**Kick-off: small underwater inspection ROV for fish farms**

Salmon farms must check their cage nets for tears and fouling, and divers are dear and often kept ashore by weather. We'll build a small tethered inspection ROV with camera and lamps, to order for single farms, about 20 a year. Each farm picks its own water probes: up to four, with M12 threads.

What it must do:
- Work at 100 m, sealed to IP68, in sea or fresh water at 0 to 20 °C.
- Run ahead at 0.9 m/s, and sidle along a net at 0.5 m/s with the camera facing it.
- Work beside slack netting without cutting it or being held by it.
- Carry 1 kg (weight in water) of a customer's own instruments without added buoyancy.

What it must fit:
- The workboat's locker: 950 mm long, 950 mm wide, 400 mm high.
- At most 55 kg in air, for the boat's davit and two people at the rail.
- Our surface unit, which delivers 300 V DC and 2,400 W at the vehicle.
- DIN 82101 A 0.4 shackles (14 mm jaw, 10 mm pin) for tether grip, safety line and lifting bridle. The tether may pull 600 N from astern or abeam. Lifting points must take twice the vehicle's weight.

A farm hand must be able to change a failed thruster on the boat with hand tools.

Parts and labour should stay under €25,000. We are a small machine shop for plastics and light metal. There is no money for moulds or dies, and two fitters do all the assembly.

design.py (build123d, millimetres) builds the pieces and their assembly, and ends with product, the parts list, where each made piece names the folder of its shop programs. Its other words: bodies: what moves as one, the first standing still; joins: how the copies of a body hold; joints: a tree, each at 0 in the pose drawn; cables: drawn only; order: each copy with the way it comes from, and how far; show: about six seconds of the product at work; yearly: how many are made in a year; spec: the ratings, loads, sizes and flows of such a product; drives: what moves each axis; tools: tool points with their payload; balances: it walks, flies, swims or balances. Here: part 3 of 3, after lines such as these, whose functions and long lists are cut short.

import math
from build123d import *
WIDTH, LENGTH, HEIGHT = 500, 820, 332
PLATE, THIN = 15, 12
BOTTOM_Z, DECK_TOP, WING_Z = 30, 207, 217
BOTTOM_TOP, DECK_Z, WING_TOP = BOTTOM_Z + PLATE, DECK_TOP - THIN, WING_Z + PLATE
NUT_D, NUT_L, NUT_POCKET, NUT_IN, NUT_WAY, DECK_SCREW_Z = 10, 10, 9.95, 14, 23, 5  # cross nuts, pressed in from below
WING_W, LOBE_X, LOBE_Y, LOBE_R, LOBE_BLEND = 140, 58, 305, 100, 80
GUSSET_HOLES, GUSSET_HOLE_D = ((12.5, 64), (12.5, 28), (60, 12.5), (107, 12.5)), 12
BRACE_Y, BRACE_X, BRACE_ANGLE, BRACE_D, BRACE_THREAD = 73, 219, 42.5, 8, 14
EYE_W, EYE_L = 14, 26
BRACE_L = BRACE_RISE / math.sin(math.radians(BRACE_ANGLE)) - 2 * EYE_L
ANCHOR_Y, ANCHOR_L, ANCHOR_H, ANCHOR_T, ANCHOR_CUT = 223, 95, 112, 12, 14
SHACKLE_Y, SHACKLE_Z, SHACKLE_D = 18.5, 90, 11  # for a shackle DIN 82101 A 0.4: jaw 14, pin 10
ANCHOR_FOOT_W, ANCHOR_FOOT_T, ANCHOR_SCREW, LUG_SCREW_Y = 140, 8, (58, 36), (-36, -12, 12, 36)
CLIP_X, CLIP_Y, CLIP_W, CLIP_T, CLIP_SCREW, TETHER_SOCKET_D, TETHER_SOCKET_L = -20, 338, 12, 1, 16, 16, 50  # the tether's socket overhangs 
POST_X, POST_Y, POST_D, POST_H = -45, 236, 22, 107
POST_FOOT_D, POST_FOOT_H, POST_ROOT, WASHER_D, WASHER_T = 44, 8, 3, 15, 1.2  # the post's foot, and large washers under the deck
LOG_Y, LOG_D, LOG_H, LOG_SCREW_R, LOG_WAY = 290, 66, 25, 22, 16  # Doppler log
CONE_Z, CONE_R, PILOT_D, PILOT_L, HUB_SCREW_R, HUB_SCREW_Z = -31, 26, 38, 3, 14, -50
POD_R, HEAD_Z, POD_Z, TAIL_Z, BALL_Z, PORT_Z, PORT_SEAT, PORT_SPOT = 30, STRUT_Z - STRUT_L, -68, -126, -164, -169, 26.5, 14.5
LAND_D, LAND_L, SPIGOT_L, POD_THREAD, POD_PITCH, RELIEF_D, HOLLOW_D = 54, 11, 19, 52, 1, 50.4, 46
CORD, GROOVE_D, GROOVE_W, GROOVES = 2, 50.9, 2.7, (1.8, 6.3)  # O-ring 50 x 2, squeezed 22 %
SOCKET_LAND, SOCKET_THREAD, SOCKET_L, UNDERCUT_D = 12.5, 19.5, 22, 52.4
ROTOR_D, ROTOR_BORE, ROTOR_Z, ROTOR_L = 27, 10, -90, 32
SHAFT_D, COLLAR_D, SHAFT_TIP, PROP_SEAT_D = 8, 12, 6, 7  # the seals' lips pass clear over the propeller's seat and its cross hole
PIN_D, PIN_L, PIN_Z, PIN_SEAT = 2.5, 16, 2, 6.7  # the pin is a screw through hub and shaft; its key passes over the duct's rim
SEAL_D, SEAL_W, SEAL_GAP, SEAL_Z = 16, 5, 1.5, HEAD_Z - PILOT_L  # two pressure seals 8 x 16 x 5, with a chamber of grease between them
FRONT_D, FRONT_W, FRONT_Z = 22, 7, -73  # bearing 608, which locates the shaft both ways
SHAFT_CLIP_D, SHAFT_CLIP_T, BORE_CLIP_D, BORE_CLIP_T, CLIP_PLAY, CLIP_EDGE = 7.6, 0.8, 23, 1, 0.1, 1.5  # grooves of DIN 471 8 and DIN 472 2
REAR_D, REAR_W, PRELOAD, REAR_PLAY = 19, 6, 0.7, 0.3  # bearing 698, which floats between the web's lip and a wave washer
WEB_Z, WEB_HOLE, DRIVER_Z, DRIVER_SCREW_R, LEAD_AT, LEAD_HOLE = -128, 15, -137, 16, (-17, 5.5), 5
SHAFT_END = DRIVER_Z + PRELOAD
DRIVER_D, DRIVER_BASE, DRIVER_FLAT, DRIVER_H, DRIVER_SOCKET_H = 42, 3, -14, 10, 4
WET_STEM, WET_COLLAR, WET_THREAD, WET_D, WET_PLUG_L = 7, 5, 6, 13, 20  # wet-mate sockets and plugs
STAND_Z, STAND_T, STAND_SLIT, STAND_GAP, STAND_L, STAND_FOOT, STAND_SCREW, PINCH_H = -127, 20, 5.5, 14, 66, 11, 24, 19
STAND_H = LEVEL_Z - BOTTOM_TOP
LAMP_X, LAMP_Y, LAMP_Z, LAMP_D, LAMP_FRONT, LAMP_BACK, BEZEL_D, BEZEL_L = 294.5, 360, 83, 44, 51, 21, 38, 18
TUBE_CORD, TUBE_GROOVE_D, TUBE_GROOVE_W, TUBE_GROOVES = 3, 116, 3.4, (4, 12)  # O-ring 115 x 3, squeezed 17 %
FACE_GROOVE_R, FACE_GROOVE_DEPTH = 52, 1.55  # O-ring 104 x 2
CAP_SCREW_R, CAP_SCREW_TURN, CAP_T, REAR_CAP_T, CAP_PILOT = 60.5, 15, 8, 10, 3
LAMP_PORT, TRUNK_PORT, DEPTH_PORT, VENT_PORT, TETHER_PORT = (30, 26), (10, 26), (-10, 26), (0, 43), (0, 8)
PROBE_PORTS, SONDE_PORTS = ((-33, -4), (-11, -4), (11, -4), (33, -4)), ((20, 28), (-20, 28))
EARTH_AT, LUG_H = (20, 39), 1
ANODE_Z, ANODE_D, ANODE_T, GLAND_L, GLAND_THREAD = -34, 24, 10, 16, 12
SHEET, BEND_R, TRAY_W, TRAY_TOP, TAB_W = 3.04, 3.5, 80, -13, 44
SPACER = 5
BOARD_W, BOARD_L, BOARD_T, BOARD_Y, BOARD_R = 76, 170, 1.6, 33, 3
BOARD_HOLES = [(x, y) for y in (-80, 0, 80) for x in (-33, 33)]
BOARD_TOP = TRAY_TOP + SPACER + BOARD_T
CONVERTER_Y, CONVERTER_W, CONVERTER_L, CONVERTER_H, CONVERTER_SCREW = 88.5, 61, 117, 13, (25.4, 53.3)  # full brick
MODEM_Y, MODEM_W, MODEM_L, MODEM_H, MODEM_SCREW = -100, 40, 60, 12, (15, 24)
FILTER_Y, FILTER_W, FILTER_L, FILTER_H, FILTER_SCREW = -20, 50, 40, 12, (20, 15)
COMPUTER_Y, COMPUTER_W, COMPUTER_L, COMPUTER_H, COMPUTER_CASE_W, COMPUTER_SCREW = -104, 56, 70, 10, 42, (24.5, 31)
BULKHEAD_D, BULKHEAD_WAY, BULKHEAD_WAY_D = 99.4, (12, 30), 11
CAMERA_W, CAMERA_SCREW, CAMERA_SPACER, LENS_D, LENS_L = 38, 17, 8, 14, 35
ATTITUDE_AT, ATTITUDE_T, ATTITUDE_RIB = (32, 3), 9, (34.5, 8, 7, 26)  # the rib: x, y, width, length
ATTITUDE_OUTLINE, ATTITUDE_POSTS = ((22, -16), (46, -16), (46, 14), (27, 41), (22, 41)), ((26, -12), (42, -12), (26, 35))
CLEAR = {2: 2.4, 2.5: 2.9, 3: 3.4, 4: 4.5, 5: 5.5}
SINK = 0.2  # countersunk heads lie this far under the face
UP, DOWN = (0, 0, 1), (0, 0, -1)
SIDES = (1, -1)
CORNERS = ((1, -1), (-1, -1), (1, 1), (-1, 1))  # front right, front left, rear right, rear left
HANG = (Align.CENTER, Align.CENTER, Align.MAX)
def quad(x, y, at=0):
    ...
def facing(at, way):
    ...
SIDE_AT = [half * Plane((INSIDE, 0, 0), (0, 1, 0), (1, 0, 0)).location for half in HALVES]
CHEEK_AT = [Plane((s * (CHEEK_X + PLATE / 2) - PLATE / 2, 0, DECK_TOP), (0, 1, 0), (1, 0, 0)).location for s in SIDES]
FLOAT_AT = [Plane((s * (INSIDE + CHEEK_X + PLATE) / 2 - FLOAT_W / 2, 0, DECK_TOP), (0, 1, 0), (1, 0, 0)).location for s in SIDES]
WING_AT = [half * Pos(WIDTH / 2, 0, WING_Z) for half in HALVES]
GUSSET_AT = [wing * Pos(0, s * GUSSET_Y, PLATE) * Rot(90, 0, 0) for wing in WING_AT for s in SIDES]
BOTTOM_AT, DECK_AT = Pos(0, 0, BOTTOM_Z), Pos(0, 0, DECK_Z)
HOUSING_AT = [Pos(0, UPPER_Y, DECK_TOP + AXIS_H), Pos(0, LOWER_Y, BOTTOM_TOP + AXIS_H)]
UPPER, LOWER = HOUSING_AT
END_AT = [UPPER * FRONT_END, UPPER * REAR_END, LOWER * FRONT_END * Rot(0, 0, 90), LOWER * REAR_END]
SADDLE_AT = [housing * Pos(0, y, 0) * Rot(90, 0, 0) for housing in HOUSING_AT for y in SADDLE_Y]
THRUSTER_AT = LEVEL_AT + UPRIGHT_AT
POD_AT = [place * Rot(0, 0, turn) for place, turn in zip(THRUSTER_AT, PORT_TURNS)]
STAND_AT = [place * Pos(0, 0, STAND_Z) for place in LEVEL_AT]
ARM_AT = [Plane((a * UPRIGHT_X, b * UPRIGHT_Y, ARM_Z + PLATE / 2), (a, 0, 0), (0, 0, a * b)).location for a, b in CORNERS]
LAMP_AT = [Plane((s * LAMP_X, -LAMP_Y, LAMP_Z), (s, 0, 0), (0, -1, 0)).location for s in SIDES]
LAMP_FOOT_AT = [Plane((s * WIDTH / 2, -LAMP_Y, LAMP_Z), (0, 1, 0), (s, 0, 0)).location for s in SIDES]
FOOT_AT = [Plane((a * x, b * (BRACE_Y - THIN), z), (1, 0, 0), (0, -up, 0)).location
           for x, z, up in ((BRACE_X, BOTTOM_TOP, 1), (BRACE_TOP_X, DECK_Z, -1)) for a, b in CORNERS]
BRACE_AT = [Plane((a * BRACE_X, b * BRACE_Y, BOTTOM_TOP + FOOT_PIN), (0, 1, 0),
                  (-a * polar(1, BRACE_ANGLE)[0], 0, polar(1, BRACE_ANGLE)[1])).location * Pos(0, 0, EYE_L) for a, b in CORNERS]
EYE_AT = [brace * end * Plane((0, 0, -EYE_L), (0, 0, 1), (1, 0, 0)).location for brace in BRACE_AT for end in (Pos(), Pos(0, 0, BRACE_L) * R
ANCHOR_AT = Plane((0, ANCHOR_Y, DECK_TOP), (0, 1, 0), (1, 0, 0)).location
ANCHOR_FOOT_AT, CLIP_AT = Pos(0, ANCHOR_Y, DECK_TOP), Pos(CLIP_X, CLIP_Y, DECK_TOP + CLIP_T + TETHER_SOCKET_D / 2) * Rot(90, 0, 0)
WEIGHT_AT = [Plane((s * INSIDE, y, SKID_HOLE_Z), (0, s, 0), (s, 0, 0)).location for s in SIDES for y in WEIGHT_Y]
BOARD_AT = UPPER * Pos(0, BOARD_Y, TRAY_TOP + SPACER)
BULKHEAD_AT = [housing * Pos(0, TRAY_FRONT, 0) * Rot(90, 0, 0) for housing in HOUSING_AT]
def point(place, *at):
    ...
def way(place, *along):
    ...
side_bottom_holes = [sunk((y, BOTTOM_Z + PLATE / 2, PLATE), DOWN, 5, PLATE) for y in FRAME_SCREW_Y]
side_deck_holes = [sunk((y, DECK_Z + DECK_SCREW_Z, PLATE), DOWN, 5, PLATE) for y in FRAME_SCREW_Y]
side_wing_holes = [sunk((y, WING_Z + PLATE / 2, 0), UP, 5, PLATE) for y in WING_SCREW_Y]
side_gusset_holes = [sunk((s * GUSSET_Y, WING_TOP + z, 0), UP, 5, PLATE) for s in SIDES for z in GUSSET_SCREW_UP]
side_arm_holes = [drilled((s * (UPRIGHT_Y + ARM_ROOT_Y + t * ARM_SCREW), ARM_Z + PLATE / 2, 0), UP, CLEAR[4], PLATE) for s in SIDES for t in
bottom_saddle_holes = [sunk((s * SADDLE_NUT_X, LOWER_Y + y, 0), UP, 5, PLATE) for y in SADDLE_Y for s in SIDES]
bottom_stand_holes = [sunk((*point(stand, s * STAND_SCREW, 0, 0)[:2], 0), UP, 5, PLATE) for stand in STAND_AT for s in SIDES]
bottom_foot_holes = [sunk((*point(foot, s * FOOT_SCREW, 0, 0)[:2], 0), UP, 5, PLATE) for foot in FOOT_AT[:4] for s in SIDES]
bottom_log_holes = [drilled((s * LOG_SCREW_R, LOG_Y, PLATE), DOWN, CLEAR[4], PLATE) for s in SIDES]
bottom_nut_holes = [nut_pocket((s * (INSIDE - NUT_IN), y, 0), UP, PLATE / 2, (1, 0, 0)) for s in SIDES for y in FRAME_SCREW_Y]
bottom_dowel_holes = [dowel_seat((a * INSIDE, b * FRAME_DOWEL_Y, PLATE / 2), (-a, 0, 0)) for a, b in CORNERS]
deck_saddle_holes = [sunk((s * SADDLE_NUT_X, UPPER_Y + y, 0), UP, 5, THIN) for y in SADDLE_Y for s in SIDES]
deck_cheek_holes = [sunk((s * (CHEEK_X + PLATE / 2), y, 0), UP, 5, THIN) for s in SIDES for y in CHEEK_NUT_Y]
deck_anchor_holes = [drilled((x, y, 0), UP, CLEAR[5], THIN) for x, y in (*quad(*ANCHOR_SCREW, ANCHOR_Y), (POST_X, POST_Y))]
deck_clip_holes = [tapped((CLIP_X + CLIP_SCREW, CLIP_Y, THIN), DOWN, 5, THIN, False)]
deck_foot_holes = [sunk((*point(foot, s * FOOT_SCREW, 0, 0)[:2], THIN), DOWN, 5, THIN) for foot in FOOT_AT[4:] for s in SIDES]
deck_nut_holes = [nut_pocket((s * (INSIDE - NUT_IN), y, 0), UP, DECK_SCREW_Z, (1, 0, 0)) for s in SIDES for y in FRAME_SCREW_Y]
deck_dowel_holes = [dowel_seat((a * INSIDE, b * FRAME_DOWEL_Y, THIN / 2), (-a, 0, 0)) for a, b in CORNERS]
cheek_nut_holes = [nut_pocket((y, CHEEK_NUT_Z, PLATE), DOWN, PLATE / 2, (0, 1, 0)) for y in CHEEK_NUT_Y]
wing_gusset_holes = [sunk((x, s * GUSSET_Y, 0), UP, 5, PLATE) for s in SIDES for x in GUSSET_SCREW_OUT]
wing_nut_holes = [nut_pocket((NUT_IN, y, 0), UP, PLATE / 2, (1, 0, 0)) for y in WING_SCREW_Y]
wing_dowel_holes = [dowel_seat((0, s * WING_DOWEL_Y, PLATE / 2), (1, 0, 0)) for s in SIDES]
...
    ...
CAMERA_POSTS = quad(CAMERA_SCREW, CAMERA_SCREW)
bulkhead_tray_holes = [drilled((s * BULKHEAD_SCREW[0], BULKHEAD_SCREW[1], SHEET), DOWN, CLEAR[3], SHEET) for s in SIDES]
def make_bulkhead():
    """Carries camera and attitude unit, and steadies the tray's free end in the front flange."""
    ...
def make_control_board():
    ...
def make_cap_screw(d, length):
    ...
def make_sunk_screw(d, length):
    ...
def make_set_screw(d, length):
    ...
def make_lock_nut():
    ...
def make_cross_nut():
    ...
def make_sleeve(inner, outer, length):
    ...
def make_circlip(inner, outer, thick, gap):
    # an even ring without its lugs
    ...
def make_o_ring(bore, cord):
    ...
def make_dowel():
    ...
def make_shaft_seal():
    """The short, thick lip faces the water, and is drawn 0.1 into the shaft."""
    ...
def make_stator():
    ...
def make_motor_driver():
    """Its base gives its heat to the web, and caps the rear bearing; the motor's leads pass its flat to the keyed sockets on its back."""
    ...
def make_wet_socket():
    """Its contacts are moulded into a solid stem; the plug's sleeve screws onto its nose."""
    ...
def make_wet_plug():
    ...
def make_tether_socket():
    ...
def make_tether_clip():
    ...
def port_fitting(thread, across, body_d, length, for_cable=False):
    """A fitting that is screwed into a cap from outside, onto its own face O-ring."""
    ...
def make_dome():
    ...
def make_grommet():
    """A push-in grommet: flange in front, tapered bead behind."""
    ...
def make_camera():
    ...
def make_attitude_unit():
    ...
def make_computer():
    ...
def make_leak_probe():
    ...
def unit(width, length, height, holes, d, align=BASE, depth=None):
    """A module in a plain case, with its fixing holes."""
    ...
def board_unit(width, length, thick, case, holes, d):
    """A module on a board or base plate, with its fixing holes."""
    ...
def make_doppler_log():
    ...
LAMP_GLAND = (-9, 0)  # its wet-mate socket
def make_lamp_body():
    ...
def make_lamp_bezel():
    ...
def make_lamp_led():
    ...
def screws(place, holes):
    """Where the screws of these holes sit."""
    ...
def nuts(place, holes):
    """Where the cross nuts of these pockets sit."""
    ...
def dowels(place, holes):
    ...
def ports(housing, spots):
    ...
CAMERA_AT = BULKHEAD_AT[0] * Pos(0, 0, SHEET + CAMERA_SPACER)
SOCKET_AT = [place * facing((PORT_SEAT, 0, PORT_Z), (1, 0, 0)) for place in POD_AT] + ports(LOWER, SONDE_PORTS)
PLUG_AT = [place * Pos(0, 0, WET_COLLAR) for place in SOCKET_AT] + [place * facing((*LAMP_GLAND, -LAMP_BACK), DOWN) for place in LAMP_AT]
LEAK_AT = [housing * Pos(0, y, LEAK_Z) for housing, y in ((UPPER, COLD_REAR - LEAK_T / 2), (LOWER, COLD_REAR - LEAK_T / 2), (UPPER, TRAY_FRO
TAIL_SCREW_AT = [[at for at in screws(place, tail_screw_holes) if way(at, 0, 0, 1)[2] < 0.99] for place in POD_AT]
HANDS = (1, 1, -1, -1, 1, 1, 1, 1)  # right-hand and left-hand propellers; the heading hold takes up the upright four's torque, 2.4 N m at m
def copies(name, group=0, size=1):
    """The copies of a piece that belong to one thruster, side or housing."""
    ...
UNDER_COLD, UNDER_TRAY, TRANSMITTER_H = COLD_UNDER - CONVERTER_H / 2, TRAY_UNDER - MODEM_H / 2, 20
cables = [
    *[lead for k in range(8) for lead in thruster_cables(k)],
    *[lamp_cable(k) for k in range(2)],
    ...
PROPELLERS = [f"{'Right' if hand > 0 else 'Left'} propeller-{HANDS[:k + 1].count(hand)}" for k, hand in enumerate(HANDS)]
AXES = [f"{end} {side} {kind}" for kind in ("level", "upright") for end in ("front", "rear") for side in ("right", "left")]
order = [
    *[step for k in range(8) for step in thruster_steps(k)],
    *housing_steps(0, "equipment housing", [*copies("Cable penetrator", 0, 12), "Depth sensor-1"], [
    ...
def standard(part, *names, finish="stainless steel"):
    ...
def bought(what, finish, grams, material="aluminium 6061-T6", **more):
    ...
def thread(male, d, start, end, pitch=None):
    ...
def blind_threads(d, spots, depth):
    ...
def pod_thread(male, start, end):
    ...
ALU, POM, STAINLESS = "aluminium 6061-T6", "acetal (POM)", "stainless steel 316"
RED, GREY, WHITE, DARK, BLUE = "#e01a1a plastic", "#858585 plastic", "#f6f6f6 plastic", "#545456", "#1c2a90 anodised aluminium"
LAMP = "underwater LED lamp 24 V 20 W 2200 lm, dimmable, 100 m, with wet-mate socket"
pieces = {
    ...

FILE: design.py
    "Power converter": bought("isolated fixed-ratio DC-DC bus converter, full brick, 300 V to 24 V 100 A 2400 W, 97 % efficient, fused input, thermal cut-out", "black plastic", 230, threads=blind_threads(3, quad(*CONVERTER_SCREW), 10)),
    "Lamp": bought(LAMP, "#8cc82c paint", 150, threads=[thread(True, 10, (*LAMP_GLAND, -LAMP_BACK), (*LAMP_GLAND, -LAMP_BACK - WET_THREAD), 1)]),
    "Lamp bezel": bought(LAMP, "#f6f6f6 paint", 20),
    "Lamp LED": bought(LAMP, WHITE, 1, "glass"),
    **{name: bought("cross dowel nut M5 10 x 10, A4", "stainless steel", 4.6, STAINLESS, threads=[thread(False, 5, (0, -NUT_D / 2, 0), (0, NUT_D / 2, 0))])
       for name in ("Saddle nut", "Cheek nut", "Frame nut", "Wing dowel nut")},
    "Board spacer": bought("nylon spacer 3.2 x 6 x 5", WHITE, 0.1, "PA6"),
    "Computer spacer": bought("nylon spacer 2.7 x 5 x 5", WHITE, 0.1, "PA6"),
    "Camera spacer": bought("nylon spacer 2.2 x 4 x 8", WHITE, 0.1, "PA6"),
    "Anchor washer": bought("large washer ISO 7093 5.3 x 15 x 1.2, A4", "stainless steel", 1.5, STAINLESS),
    "Arm washer": bought("large washer ISO 7093 4.3 x 12 x 1, A4", "stainless steel", 0.8, STAINLESS),
    # Screws, nuts and pins are A4 stainless. Screws in metal take a medium thread locker, which in wet aluminium also seals the bare thread;
    # their heads are bedded in insulating jointing compound, but not the anodes', and each anode lies on bare metal. Plastic grips its own.
    **standard("ISO2338 6x24", "Frame dowel", "Wing dowel", "Gusset dowel"),
    **standard("ISO10511 M4", "Stand nut"),
    **standard("ISO4026 M3x6", "Lamp set screw"),
    **standard("ISO10642 M3x8", "Module screw"),
    **standard("ISO10642 M3x10", "Tail screw", "Tray screw"),
    **standard("ISO10642 M3x14", "Stand lock screw"),
    **standard("ISO10642 M3x16", "Duct screw", "Cap screw"),
    **standard("ISO10642 M3x20", "Converter screw"),
    **standard("ISO10642 M4x12", "Flange screw"),
    **standard("ISO10642 M4x20", "Lamp ring screw", "Lamp foot screw"),
    **standard("ISO10642 M5x25", "Gusset foot screw", "Stand screw", "Brace foot screw", "Lug screw"),
    **standard("ISO10642 M5x30", "Gusset side screw", "Upper saddle screw", "Cheek screw"),
    **standard("ISO10642 M5x35", "Frame screw", "Wing screw", "Lower saddle screw", "Weight screw"),
    **standard("ISO4762 M2x12", "Camera screw", "Attitude screw"),
    **standard("ISO4762 M2.5x10", "Computer screw"),
    **standard("ISO4762 M2.5x16", "Propeller pin"),
    **standard("ISO4762 M3x6", "Bulkhead screw", "Transmitter screw"),
    **standard("ISO4762 M3x10", "Driver screw", "Board screw"),
    **standard("ISO4762 M3x16", "Hub screw"),
    **standard("ISO4762 M4x6", "Earth screw"),
    **standard("ISO4762 M4x14", "Arm pinch screw", "Cold plate screw"),
    **standard("ISO4762 M4x16", "Anode screw"),
    **standard("ISO4762 M4x20", "Log screw"),
    **standard("ISO4762 M4x25", "Arm screw"),
    **standard("ISO4762 M4x30", "Stand pinch screw"),
    **standard("ISO4762 M5x12", "Clip screw"),
    **standard("ISO4762 M5x20", "Anchor screw"),
    **standard("ISO4762 M5x25", "Brace screw"),
    **standard("ISO4762 M5x40", "Post screw"),
}
pieces["Pod head"]["threads"] = [pod_thread(True, LAND_L + 2, SPIGOT_L)]
pieces["Pod"]["threads"] = [pod_thread(False, SOCKET_LAND, SOCKET_THREAD)]
pieces["Brace rod"]["threads"] = [thread(True, 6, (0, 0, end + s * 2), (0, 0, end + s * BRACE_THREAD)) for end, s in ((0, -1), (BRACE_L, 1))]
pieces["Brace eye"]["threads"] = [thread(False, 6, (EYE_L, 0, 0), (EYE_L - BRACE_THREAD - 2, 0, 0))]


def manoeuvre(level, upright):
    return dict(zip(AXES, (*level, *[upright] * 4)))


def pressed(piece, host, size, hosts, first=0):
    """So many copies of a piece pressed into each copy of its host."""
    return [[name, f"{host}-{k + 1}", "press"] for k in range(hosts) for name in copies(piece, first + k, size)]


product = {
    "name": "Eight-thruster net inspection ROV",
    "yearly": 20,
    "pieces": pieces,
    "bodies": {"frame": ["Bottom plate-1"], **{f"{name} propeller": [PROPELLERS[k], *[f"{piece}-{k + 1}" for piece in ("Shaft", "Rotor", "Propeller pin", "Shaft circlip", "Front bearing inner", "Rear bearing inner")]]
                                              for k, name in enumerate(AXES)}},
    "joins": [
        *[[f"{a}-{k}", f"{b}-{k}", how] for k in range(1, 9) for a, b, how in (
            ("Stator", "Pod", "glue"), ("Rotor", "Shaft", "glue"), ("Front bearing inner", "Shaft", "press"), ("Rear bearing inner", "Shaft", "press"),
            ("Shaft circlip", "Shaft", "snap"), ("Bore circlip", "Pod head", "snap"))],
        *pressed("Shaft seal", "Pod head", 2, 8), *pressed("Saddle nut", "Saddle", 2, 8), *pressed("Cheek nut", "Cheek", 3, 2),
        *pressed("Wing dowel nut", "Wing", 5, 2), *pressed("Wing dowel", "Wing", 2, 2), *pressed("Gusset dowel", "Gusset", 1, 4),
        *[join for k, plate in enumerate(("Bottom plate", "Deck")) for join in pressed("Frame nut", plate, 10, 1, k) + pressed("Frame dowel", plate, 4, 1, k)],
        *[[f"Thruster stand-{k}", f"Pod tail-{k}", "clamp"] for k in range(1, 5)],
        *[[f"Thruster arm-{k}", f"Pod tail-{k + 4}", "clamp"] for k in range(1, 5)],
        *[[probe, seat, "glue"] for probe, seat in zip(copies("Leak probe", 0, 3), ("Port cap-1", "Probe cap-1", "Bulkhead-1"))],
        ["Tether clip-1", "Tether socket-1", "clamp"],
    ],
    "joints": [{"name": name, "type": "hinge", "on": "frame", "moves": f"{name} propeller", "at": point(place, 0, 0, FRONT_Z), "axis": way(place, 0, 0, 1)} for name, place in zip(AXES, THRUSTER_AT)],
    "drives": [{"joint": name, "by": [f"Stator-{k + 1}", f"Rotor-{k + 1}"], "rated": 0.6, "peak": 0.9, "speed": 12000} for k, name in enumerate(AXES)],
    "tools": [{"on": "Bottom plate-1", "at": [0, -LOG_Y, BOTTOM_TOP], "payload_kg": 1}],  # what its spare lift carries
    "balances": True,
    "cables": cables,
    "order": order,
    "show": [
        {"light": True, "seconds": 0.5},
        {"move": manoeuvre((0, 0, 0, 0), -720), "seconds": 1.2, "steady": True},
        {"move": manoeuvre((720, 720, 720, 720), -1080), "seconds": 1.3, "steady": True},
        {"move": manoeuvre((1440, 0, 0, 1440), -1440), "seconds": 1.2, "steady": True},
        {"move": manoeuvre((2160, -720, 720, 720), -1800), "seconds": 1.2, "steady": True},
        {"move": manoeuvre((2160, -720, 720, 720), -1080), "seconds": 1, "steady": True},
    ],
    "spec": {
        "grams": 49000,
        "size": [2 * (WIDTH / 2 + LOBE_X + LOBE_R), None, None], "volts": 300, "watts": 2400, "ip": 68,
        "loads": [*[{"on": "Tether anchor-1", "newtons": 600, "way": pull, "at": [0, ANCHOR_Y + SHACKLE_Y, DECK_TOP + SHACKLE_Z]} for pull in ([0, 1, 0], [1, 0, 0])],
                  *[{"on": f"Gusset-{k + 1}", "newtons": 250, "way": UP, "at": point(place, *GUSSET_HOLES[0], 0)} for k, place in enumerate(GUSSET_AT)],  # the bridle, at twice the weight
                  *[{"on": f"Pod-{k + 1}", "newtons": 60, "way": way(THRUSTER_AT[k], 0, 0, -1)} for k in (0, 4)]],
    },
}

if __name__ == "__main__":
    side_plate, cheek, buoy, wing, gusset = make_side_plate(), make_cheek(), make_float(), make_wing(), make_gusset()
    brace_foot, brace_eye, brace_rod, weight = make_brace_foot(), make_brace_eye(), make_brace_rod(), make_trim_weight()
    duct, strut_hub, pod_head, pod, pod_tail, shaft = make_duct(), make_strut_hub(), make_pod_head(), make_pod(), make_pod_tail(), make_shaft()
    right_propeller, left_propeller, arm, stand = make_right_propeller(), make_left_propeller(), make_thruster_arm(), make_thruster_stand()
    lamp_foot, lamp_ring, lamp_body, lamp_bezel, lamp_led = make_lamp_foot(), make_lamp_ring(), make_lamp_body(), make_lamp_bezel(), make_lamp_led()
    tube, flange, saddle, tray, bulkhead = make_housing_tube(), make_flange(), make_saddle(), make_tray(), make_bulkhead()
    stator, rotor, driver, seal, seal_spacer = make_stator(), make_sleeve(ROTOR_BORE, ROTOR_D, ROTOR_L), make_motor_driver(), make_shaft_seal(), make_sleeve(12, SEAL_D - 0.2, SEAL_GAP)
    cold_plate, wet_socket, wet_plug, leak_probe, dowel = make_cold_plate(), make_wet_socket(), make_wet_plug(), make_leak_probe(), make_dowel()
    front_inner, front_outer = make_sleeve(SHAFT_D, 12.5, FRONT_W), make_sleeve(13, FRONT_D, FRONT_W)
    rear_inner, rear_outer = make_sleeve(SHAFT_D, 11.5, REAR_W), make_sleeve(12, REAR_D, REAR_W)
    shaft_clip, bore_clip = make_circlip(SHAFT_CLIP_D, 11.5, SHAFT_CLIP_T, 20), make_circlip(18.5, BORE_CLIP_D, BORE_CLIP_T, 35)
    washer, arm_washer, tail_ring = make_sleeve(5.3, WASHER_D, WASHER_T), make_sleeve(4.3, 12, 1), make_o_ring(48, CORD)
    wave_spring, pod_ring, tube_ring, face_ring = make_sleeve(15, 18.8, PRELOAD), make_o_ring(50, CORD), make_o_ring(115, TUBE_CORD), make_o_ring(104, CORD)
    gland, probe, vent = port_fitting(10, 14, 13, GLAND_L, True), port_fitting(12, 17, 16, 70), port_fitting(10, 14, 12, 12)
    anode, cross_nut, lock_nut, set_screw = make_sleeve(CLEAR[4], ANODE_D, ANODE_T), make_cross_nut(), make_lock_nut(), make_set_screw(3, 6)
    board_spacer, computer_spacer, camera_spacer = make_sleeve(3.2, 6, SPACER), make_sleeve(2.7, 5, SPACER), make_sleeve(2.2, 4, CAMERA_SPACER)
    flat = {size: make_sunk_screw(*size) for size in ((3, 8), (3, 10), (3, 14), (3, 16), (3, 20), (4, 12), (4, 20), (5, 25), (5, 30), (5, 35))}
    round_head = {size: make_cap_screw(*size) for size in ((2, 12), (2.5, 10), (PIN_D, PIN_L), (3, 6), (3, 10), (3, 16), (4, 6), (4, 14), (4, 16), (4, 20), (4, 25), (4, 30),
                                                           (5, 12), (5, 20), (5, 25), (5, 40))}
    assembly = Compound(children=[
        *[place * side_plate for place in SIDE_AT],  # Side plate
        BOTTOM_AT * make_bottom_plate(),  # Bottom plate-1
        DECK_AT * make_deck(),  # Deck-1
        *[place * cheek for place in CHEEK_AT],  # Cheek
        *[place * buoy for place in FLOAT_AT],  # Float
        *[place * wing for place in WING_AT],  # Wing
        *[place * gusset for place in GUSSET_AT],  # Gusset
        *[place * brace_foot for place in FOOT_AT],  # Brace foot
        *[place * brace_eye for place in EYE_AT],  # Brace eye
        *[place * brace_rod for place in BRACE_AT],  # Brace rod
        ANCHOR_AT * make_tether_anchor(),  # Tether anchor-1
        ANCHOR_FOOT_AT * make_anchor_foot(),  # Anchor foot-1
        *[at * flat[5, 25] for at in screws(ANCHOR_FOOT_AT, anchor_lug_holes)],  # Lug screw

        Pos(POST_X, POST_Y, DECK_TOP + ANCHOR_FOOT_T) * make_tether_post(),  # Tether post-1
        *[place * weight for place in WEIGHT_AT],  # Trim weight
        Pos(0, LOG_Y, BOTTOM_Z) * make_doppler_log(),  # Doppler log-1
        *[place * duct for place in THRUSTER_AT],  # Duct
        *[place * strut_hub for place in THRUSTER_AT],  # Strut hub
        *[place * pod_head for place in THRUSTER_AT],  # Pod head
        *[place * pod for place in POD_AT],  # Pod
        *[place * pod_tail for place in POD_AT],  # Pod tail
        *[at * flat[3, 10] for places in TAIL_SCREW_AT for at in places],  # Tail screw
        *[place * shaft for place in THRUSTER_AT],  # Shaft
        *[place * right_propeller for place, hand in zip(THRUSTER_AT, HANDS) if hand > 0],  # Right propeller
        *[place * left_propeller for place, hand in zip(THRUSTER_AT, HANDS) if hand < 0],  # Left propeller
        *[place * facing((0, PIN_SEAT, PIN_Z), (0, 1, 0)) * round_head[PIN_D, PIN_L] for place in THRUSTER_AT],  # Propeller pin
        *[place * stator for place in THRUSTER_AT],  # Stator
        *[place * Pos(0, 0, ROTOR_Z - ROTOR_L) * rotor for place in THRUSTER_AT],  # Rotor
        *[place * Pos(0, 0, FRONT_Z - FRONT_W) * front_inner for place in THRUSTER_AT],  # Front bearing inner
        *[place * Pos(0, 0, FRONT_Z - FRONT_W) * front_outer for place in THRUSTER_AT],  # Front bearing outer
        *[place * Pos(0, 0, FRONT_Z) * shaft_clip for place in THRUSTER_AT],  # Shaft circlip
        *[place * Pos(0, 0, FRONT_Z - FRONT_W - BORE_CLIP_T) * bore_clip for place in THRUSTER_AT],  # Bore circlip
        *[place * Pos(0, 0, SHAFT_END) * rear_inner for place in THRUSTER_AT],  # Rear bearing inner
        *[place * Pos(0, 0, SHAFT_END) * rear_outer for place in THRUSTER_AT],  # Rear bearing outer
        *[place * Pos(0, 0, DRIVER_Z) * wave_spring for place in THRUSTER_AT],  # Wave washer
        *[place * Pos(0, 0, z) * seal for place in THRUSTER_AT for z in (SEAL_FLOOR, SEAL_Z - SEAL_W)],  # Shaft seal
        *[place * Pos(0, 0, SEAL_FLOOR + SEAL_W) * seal_spacer for place in THRUSTER_AT],  # Seal spacer
        *[place * Pos(0, 0, POD_Z - z - GROOVE_W / 2) * pod_ring for place in THRUSTER_AT for z in GROOVES],  # Pod O-ring
        *[place * Pos(0, 0, (z0 + z1) / 2) * tail_ring for place in THRUSTER_AT for _, z0, z1 in POD_GROOVES],  # Tail O-ring
        *[place * driver for place in POD_AT],  # Motor driver
        *[place * wet_socket for place in SOCKET_AT],  # Wet socket
        *[place * wet_plug for place in PLUG_AT],  # Wet plug
        *[at * flat[3, 16] for place in THRUSTER_AT for at in screws(place, duct_holes)],  # Duct screw
        *[place * Pos(x, y, HUB_SCREW_Z) * round_head[3, 16] for place in THRUSTER_AT for x, y in HUB_SCREWS],  # Hub screw
        *[place * facing((0, s * DRIVER_SCREW_R, DRIVER_Z - DRIVER_BASE), DOWN) * round_head[3, 10] for place in POD_AT for s in SIDES],  # Driver screw
        *[place * stand for place in STAND_AT],  # Thruster stand
        *[screws(place, stand_lock_holes)[0] * flat[3, 14] for place in STAND_AT],  # Stand lock screw
        *[screws(place, stand_holes)[0] * round_head[4, 30] for place in STAND_AT],  # Stand pinch screw
        *[place * facing((-LEG_X, PINCH_H - STAND_H, 0), (-1, 0, 0)) * lock_nut for place in STAND_AT],  # Stand nut
        *[place * arm for place in ARM_AT],  # Thruster arm
        *[screws(place, arm_holes)[0] * round_head[4, 14] for place in ARM_AT],  # Arm pinch screw
        *[place * lamp_foot for place in LAMP_FOOT_AT],  # Lamp foot
        *[place * lamp_ring for place in LAMP_AT],  # Lamp ring
        *[place * lamp_body for place in LAMP_AT],  # Lamp
        *[place * lamp_bezel for place in LAMP_AT],  # Lamp bezel
        *[place * lamp_led for place in LAMP_AT],  # Lamp LED
        *[place * facing((LAMP_D / 2 + 6, 0, 0), (1, 0, 0)) * set_screw for place in LAMP_AT],  # Lamp set screw
        *[at * flat[4, 20] for place in LAMP_FOOT_AT for at in screws(place, lamp_foot_ring_holes)],  # Lamp ring screw
        *[at * flat[4, 20] for place in LAMP_FOOT_AT for at in screws(place, lamp_foot_plate_holes)],  # Lamp foot screw
        *[place * Rot(90, 0, 0) * tube for place in HOUSING_AT],  # Housing tube
        END_AT[0] * make_dome_flange(),  # Dome flange-1
        *[place * flange for place in END_AT[1:]],  # Flange
        *[place * Pos(0, 0, (z0 + z1) / 2) * tube_ring for place in END_AT for _, z0, z1 in FLANGE_GROOVES],  # Tube O-ring
        *[place * Pos(0, 0, -FACE_GROOVE_DEPTH / 2) * face_ring for place in END_AT],  # Face O-ring
        END_AT[0] * make_dome(),  # Dome-1
        END_AT[0] * make_dome_ring(),  # Dome ring-1
        END_AT[1] * make_port_cap(),  # Port cap-1
        END_AT[2] * make_blind_cap(),  # Blind cap-1
        END_AT[3] * make_probe_cap(),  # Probe cap-1
        *[at * flat[3, 16] for place, thick in zip(END_AT, (CAP_T, REAR_CAP_T) * 2) for at in screws(place, cap_screw_holes(thick))],  # Cap screw
        *[place * saddle for place in SADDLE_AT],  # Saddle
        *[at * flat[4, 12] for k in (0, 3, 4, 7) for at in screws(SADDLE_AT[k], saddle_top_holes if k < 4 else saddle_side_holes)],  # Flange screw
        *[at * cross_nut for place in SADDLE_AT for at in nuts(place, saddle_nut_holes)],  # Saddle nut
        *[at * cross_nut for place in CHEEK_AT for at in nuts(place, cheek_nut_holes)],  # Cheek nut
        *[at * cross_nut for at in nuts(BOTTOM_AT, bottom_nut_holes) + nuts(DECK_AT, deck_nut_holes)],  # Frame nut
        *[at * cross_nut for place in WING_AT for at in nuts(place, wing_nut_holes)],  # Wing dowel nut
        *[at * dowel for at in dowels(BOTTOM_AT, bottom_dowel_holes) + dowels(DECK_AT, deck_dowel_holes)],  # Frame dowel
        *[at * dowel for place in WING_AT for at in dowels(place, wing_dowel_holes)],  # Wing dowel
        *[at * dowel for place in GUSSET_AT for at in dowels(place, gusset_dowel_holes)],  # Gusset dowel
        *[place * gland for place in ports(UPPER, CABLE_PORTS)],  # Cable penetrator
        *[place * vent for housing in HOUSING_AT for place in ports(housing, [VENT_PORT])],  # Vent plug
        ports(UPPER, [DEPTH_PORT])[0] * port_fitting(10, 14, 10, 9),  # Depth sensor-1
        CLIP_AT * make_tether_socket(),  # Tether socket-1
        CLIP_AT * make_tether_clip(),  # Tether clip-1
        screws(DECK_AT, deck_clip_holes)[0] * Pos(0, 0, 2 * CLIP_T) * round_head[5, 12],  # Clip screw-1
        *[place * probe for place in ports(LOWER, PROBE_PORTS)],  # Water probe
        *[place * anode for housing in HOUSING_AT for place in ports(housing, [(0, ANODE_Z)])],  # Anode
        *[place * Pos(0, 0, ANODE_T) * round_head[4, 16] for housing in HOUSING_AT for place in ports(housing, [(0, ANODE_Z)])],  # Anode screw
        screws(END_AT[1], earth_holes)[0] * make_sleeve(4.3, 8, LUG_H),  # Earth lug-1
        screws(END_AT[1], earth_holes)[0] * Pos(0, 0, LUG_H) * round_head[4, 6],  # Earth screw-1
        *[place * tray for place in HOUSING_AT],  # Tray
        *[at * flat[3, 10] for place in HOUSING_AT for at in screws(place, tray_lap_holes)],  # Tray screw
        *[place * cold_plate for place in HOUSING_AT],  # Cold plate
        *[at * round_head[4, 14] for place in HOUSING_AT for at in screws(place, cold_cap_holes)],  # Cold plate screw
        *[place * bulkhead for place in BULKHEAD_AT],  # Bulkhead
        *[at * round_head[3, 6] for place in BULKHEAD_AT for at in screws(place, bulkhead_tray_holes)],  # Bulkhead screw
        UPPER * Pos(0, CONVERTER_Y, COLD_UNDER) * unit(CONVERTER_W, CONVERTER_L, CONVERTER_H, quad(*CONVERTER_SCREW), 3, HANG, 10),  # Power converter-1
        *[at * flat[3, 20] for at in screws(UPPER, cold_converter_holes)],  # Converter screw
        UPPER * Pos(0, FILTER_Y, TRAY_UNDER) * unit(FILTER_W, FILTER_L, FILTER_H, quad(*FILTER_SCREW), 3, HANG, 8),  # Line filter-1
        UPPER * Pos(0, MODEM_Y, TRAY_UNDER) * unit(MODEM_W, MODEM_L, MODEM_H, quad(*MODEM_SCREW), 3, HANG, 8),  # Tether modem-1
        *[at * flat[3, 8] for at in screws(UPPER, tray_unit_holes)],  # Module screw
        BOARD_AT * make_control_board(),  # Control board-1
        *[UPPER * Pos(x, y, TRAY_TOP) * board_spacer for x, y in BOARD_POSTS],  # Board spacer
        *[UPPER * Pos(x, y, BOARD_TOP) * round_head[3, 10] for x, y in BOARD_POSTS],  # Board screw
        UPPER * Pos(0, COMPUTER_Y, TRAY_TOP + SPACER) * make_computer(),  # Computer-1
        *[UPPER * Pos(x, y, TRAY_TOP) * computer_spacer for x, y in COMPUTER_POSTS],  # Computer spacer
        *[UPPER * Pos(x, y, BOARD_TOP) * round_head[2.5, 10] for x, y in COMPUTER_POSTS],  # Computer screw
        *[place * leak_probe for place in LEAK_AT],  # Leak probe
        BULKHEAD_AT[0] * Pos(*BULKHEAD_WAY) * make_grommet(),  # Grommet-1
        CAMERA_AT * make_camera(),  # Camera-1
        *[BULKHEAD_AT[0] * Pos(x, y, SHEET) * camera_spacer for x, y in CAMERA_POSTS],  # Camera spacer
        *[CAMERA_AT * Pos(x, y, BOARD_T) * round_head[2, 12] for x, y in CAMERA_POSTS],  # Camera screw
        BULKHEAD_AT[0] * Pos(0, 0, SHEET) * make_attitude_unit(),  # Attitude unit-1
        *[BULKHEAD_AT[0] * Pos(x, y, SHEET + ATTITUDE_T) * round_head[2, 12] for x, y in ATTITUDE_POSTS],  # Attitude screw
        LOWER * Pos(0, BOARD_Y, TRAY_TOP) * board_unit(BOARD_W, BOARD_L, 3, (BOARD_W, 130, TRANSMITTER_H), quad(*BOARD_HOLES[-1]), CLEAR[3]),  # Water transmitter-1
        *[LOWER * Pos(x, y, TRAY_TOP + 3) * round_head[3, 6] for x, y in quad(*BOARD_HOLES[-1], BOARD_Y)],  # Transmitter screw
        *[at * flat[5, 35] for place in SIDE_AT for at in screws(place, side_bottom_holes + side_deck_holes)],  # Frame screw
        *[at * flat[5, 35] for place in SIDE_AT for at in screws(place, side_wing_holes)],  # Wing screw
        *[at * flat[5, 30] for place in SIDE_AT for at in screws(place, side_gusset_holes)],  # Gusset side screw
        *[at * flat[5, 25] for place in WING_AT for at in screws(place, wing_gusset_holes)],  # Gusset foot screw
        *[at * arm_washer for place in SIDE_AT for at in screws(place, side_arm_holes)],  # Arm washer
        *[at * Pos(0, 0, 1) * round_head[4, 25] for place in SIDE_AT for at in screws(place, side_arm_holes)],  # Arm screw
        *[place * Pos(0, 0, PLATE - SINK) * flat[5, 35] for place in WEIGHT_AT],  # Weight screw
        *[at * flat[5, 35] for at in screws(BOTTOM_AT, bottom_saddle_holes)],  # Lower saddle screw
        *[at * flat[5, 25] for at in screws(BOTTOM_AT, bottom_stand_holes)],  # Stand screw
        *[at * flat[5, 25] for at in screws(BOTTOM_AT, bottom_foot_holes) + screws(DECK_AT, deck_foot_holes)],  # Brace foot screw
        *[at * round_head[4, 20] for at in screws(BOTTOM_AT, bottom_log_holes)],  # Log screw
        *[at * flat[5, 30] for at in screws(DECK_AT, deck_saddle_holes)],  # Upper saddle screw
        *[at * flat[5, 30] for at in screws(DECK_AT, deck_cheek_holes)],  # Cheek screw
        *[at * washer for at in screws(DECK_AT, deck_anchor_holes)],  # Anchor washer
        *[at * Pos(0, 0, WASHER_T) * round_head[5, 20] for at in screws(DECK_AT, deck_anchor_holes[:4])],  # Anchor screw
        screws(DECK_AT, deck_anchor_holes)[4] * Pos(0, 0, WASHER_T) * round_head[5, 40],  # Post screw-1
        *[facing((place.position.X, b * (BRACE_Y + THIN / 2), place.position.Z), (0, b, 0)) * round_head[5, 25] for place, (_, b) in zip(EYE_AT, (c for c in CORNERS for _ in SIDES))],  # Brace screw
    ])
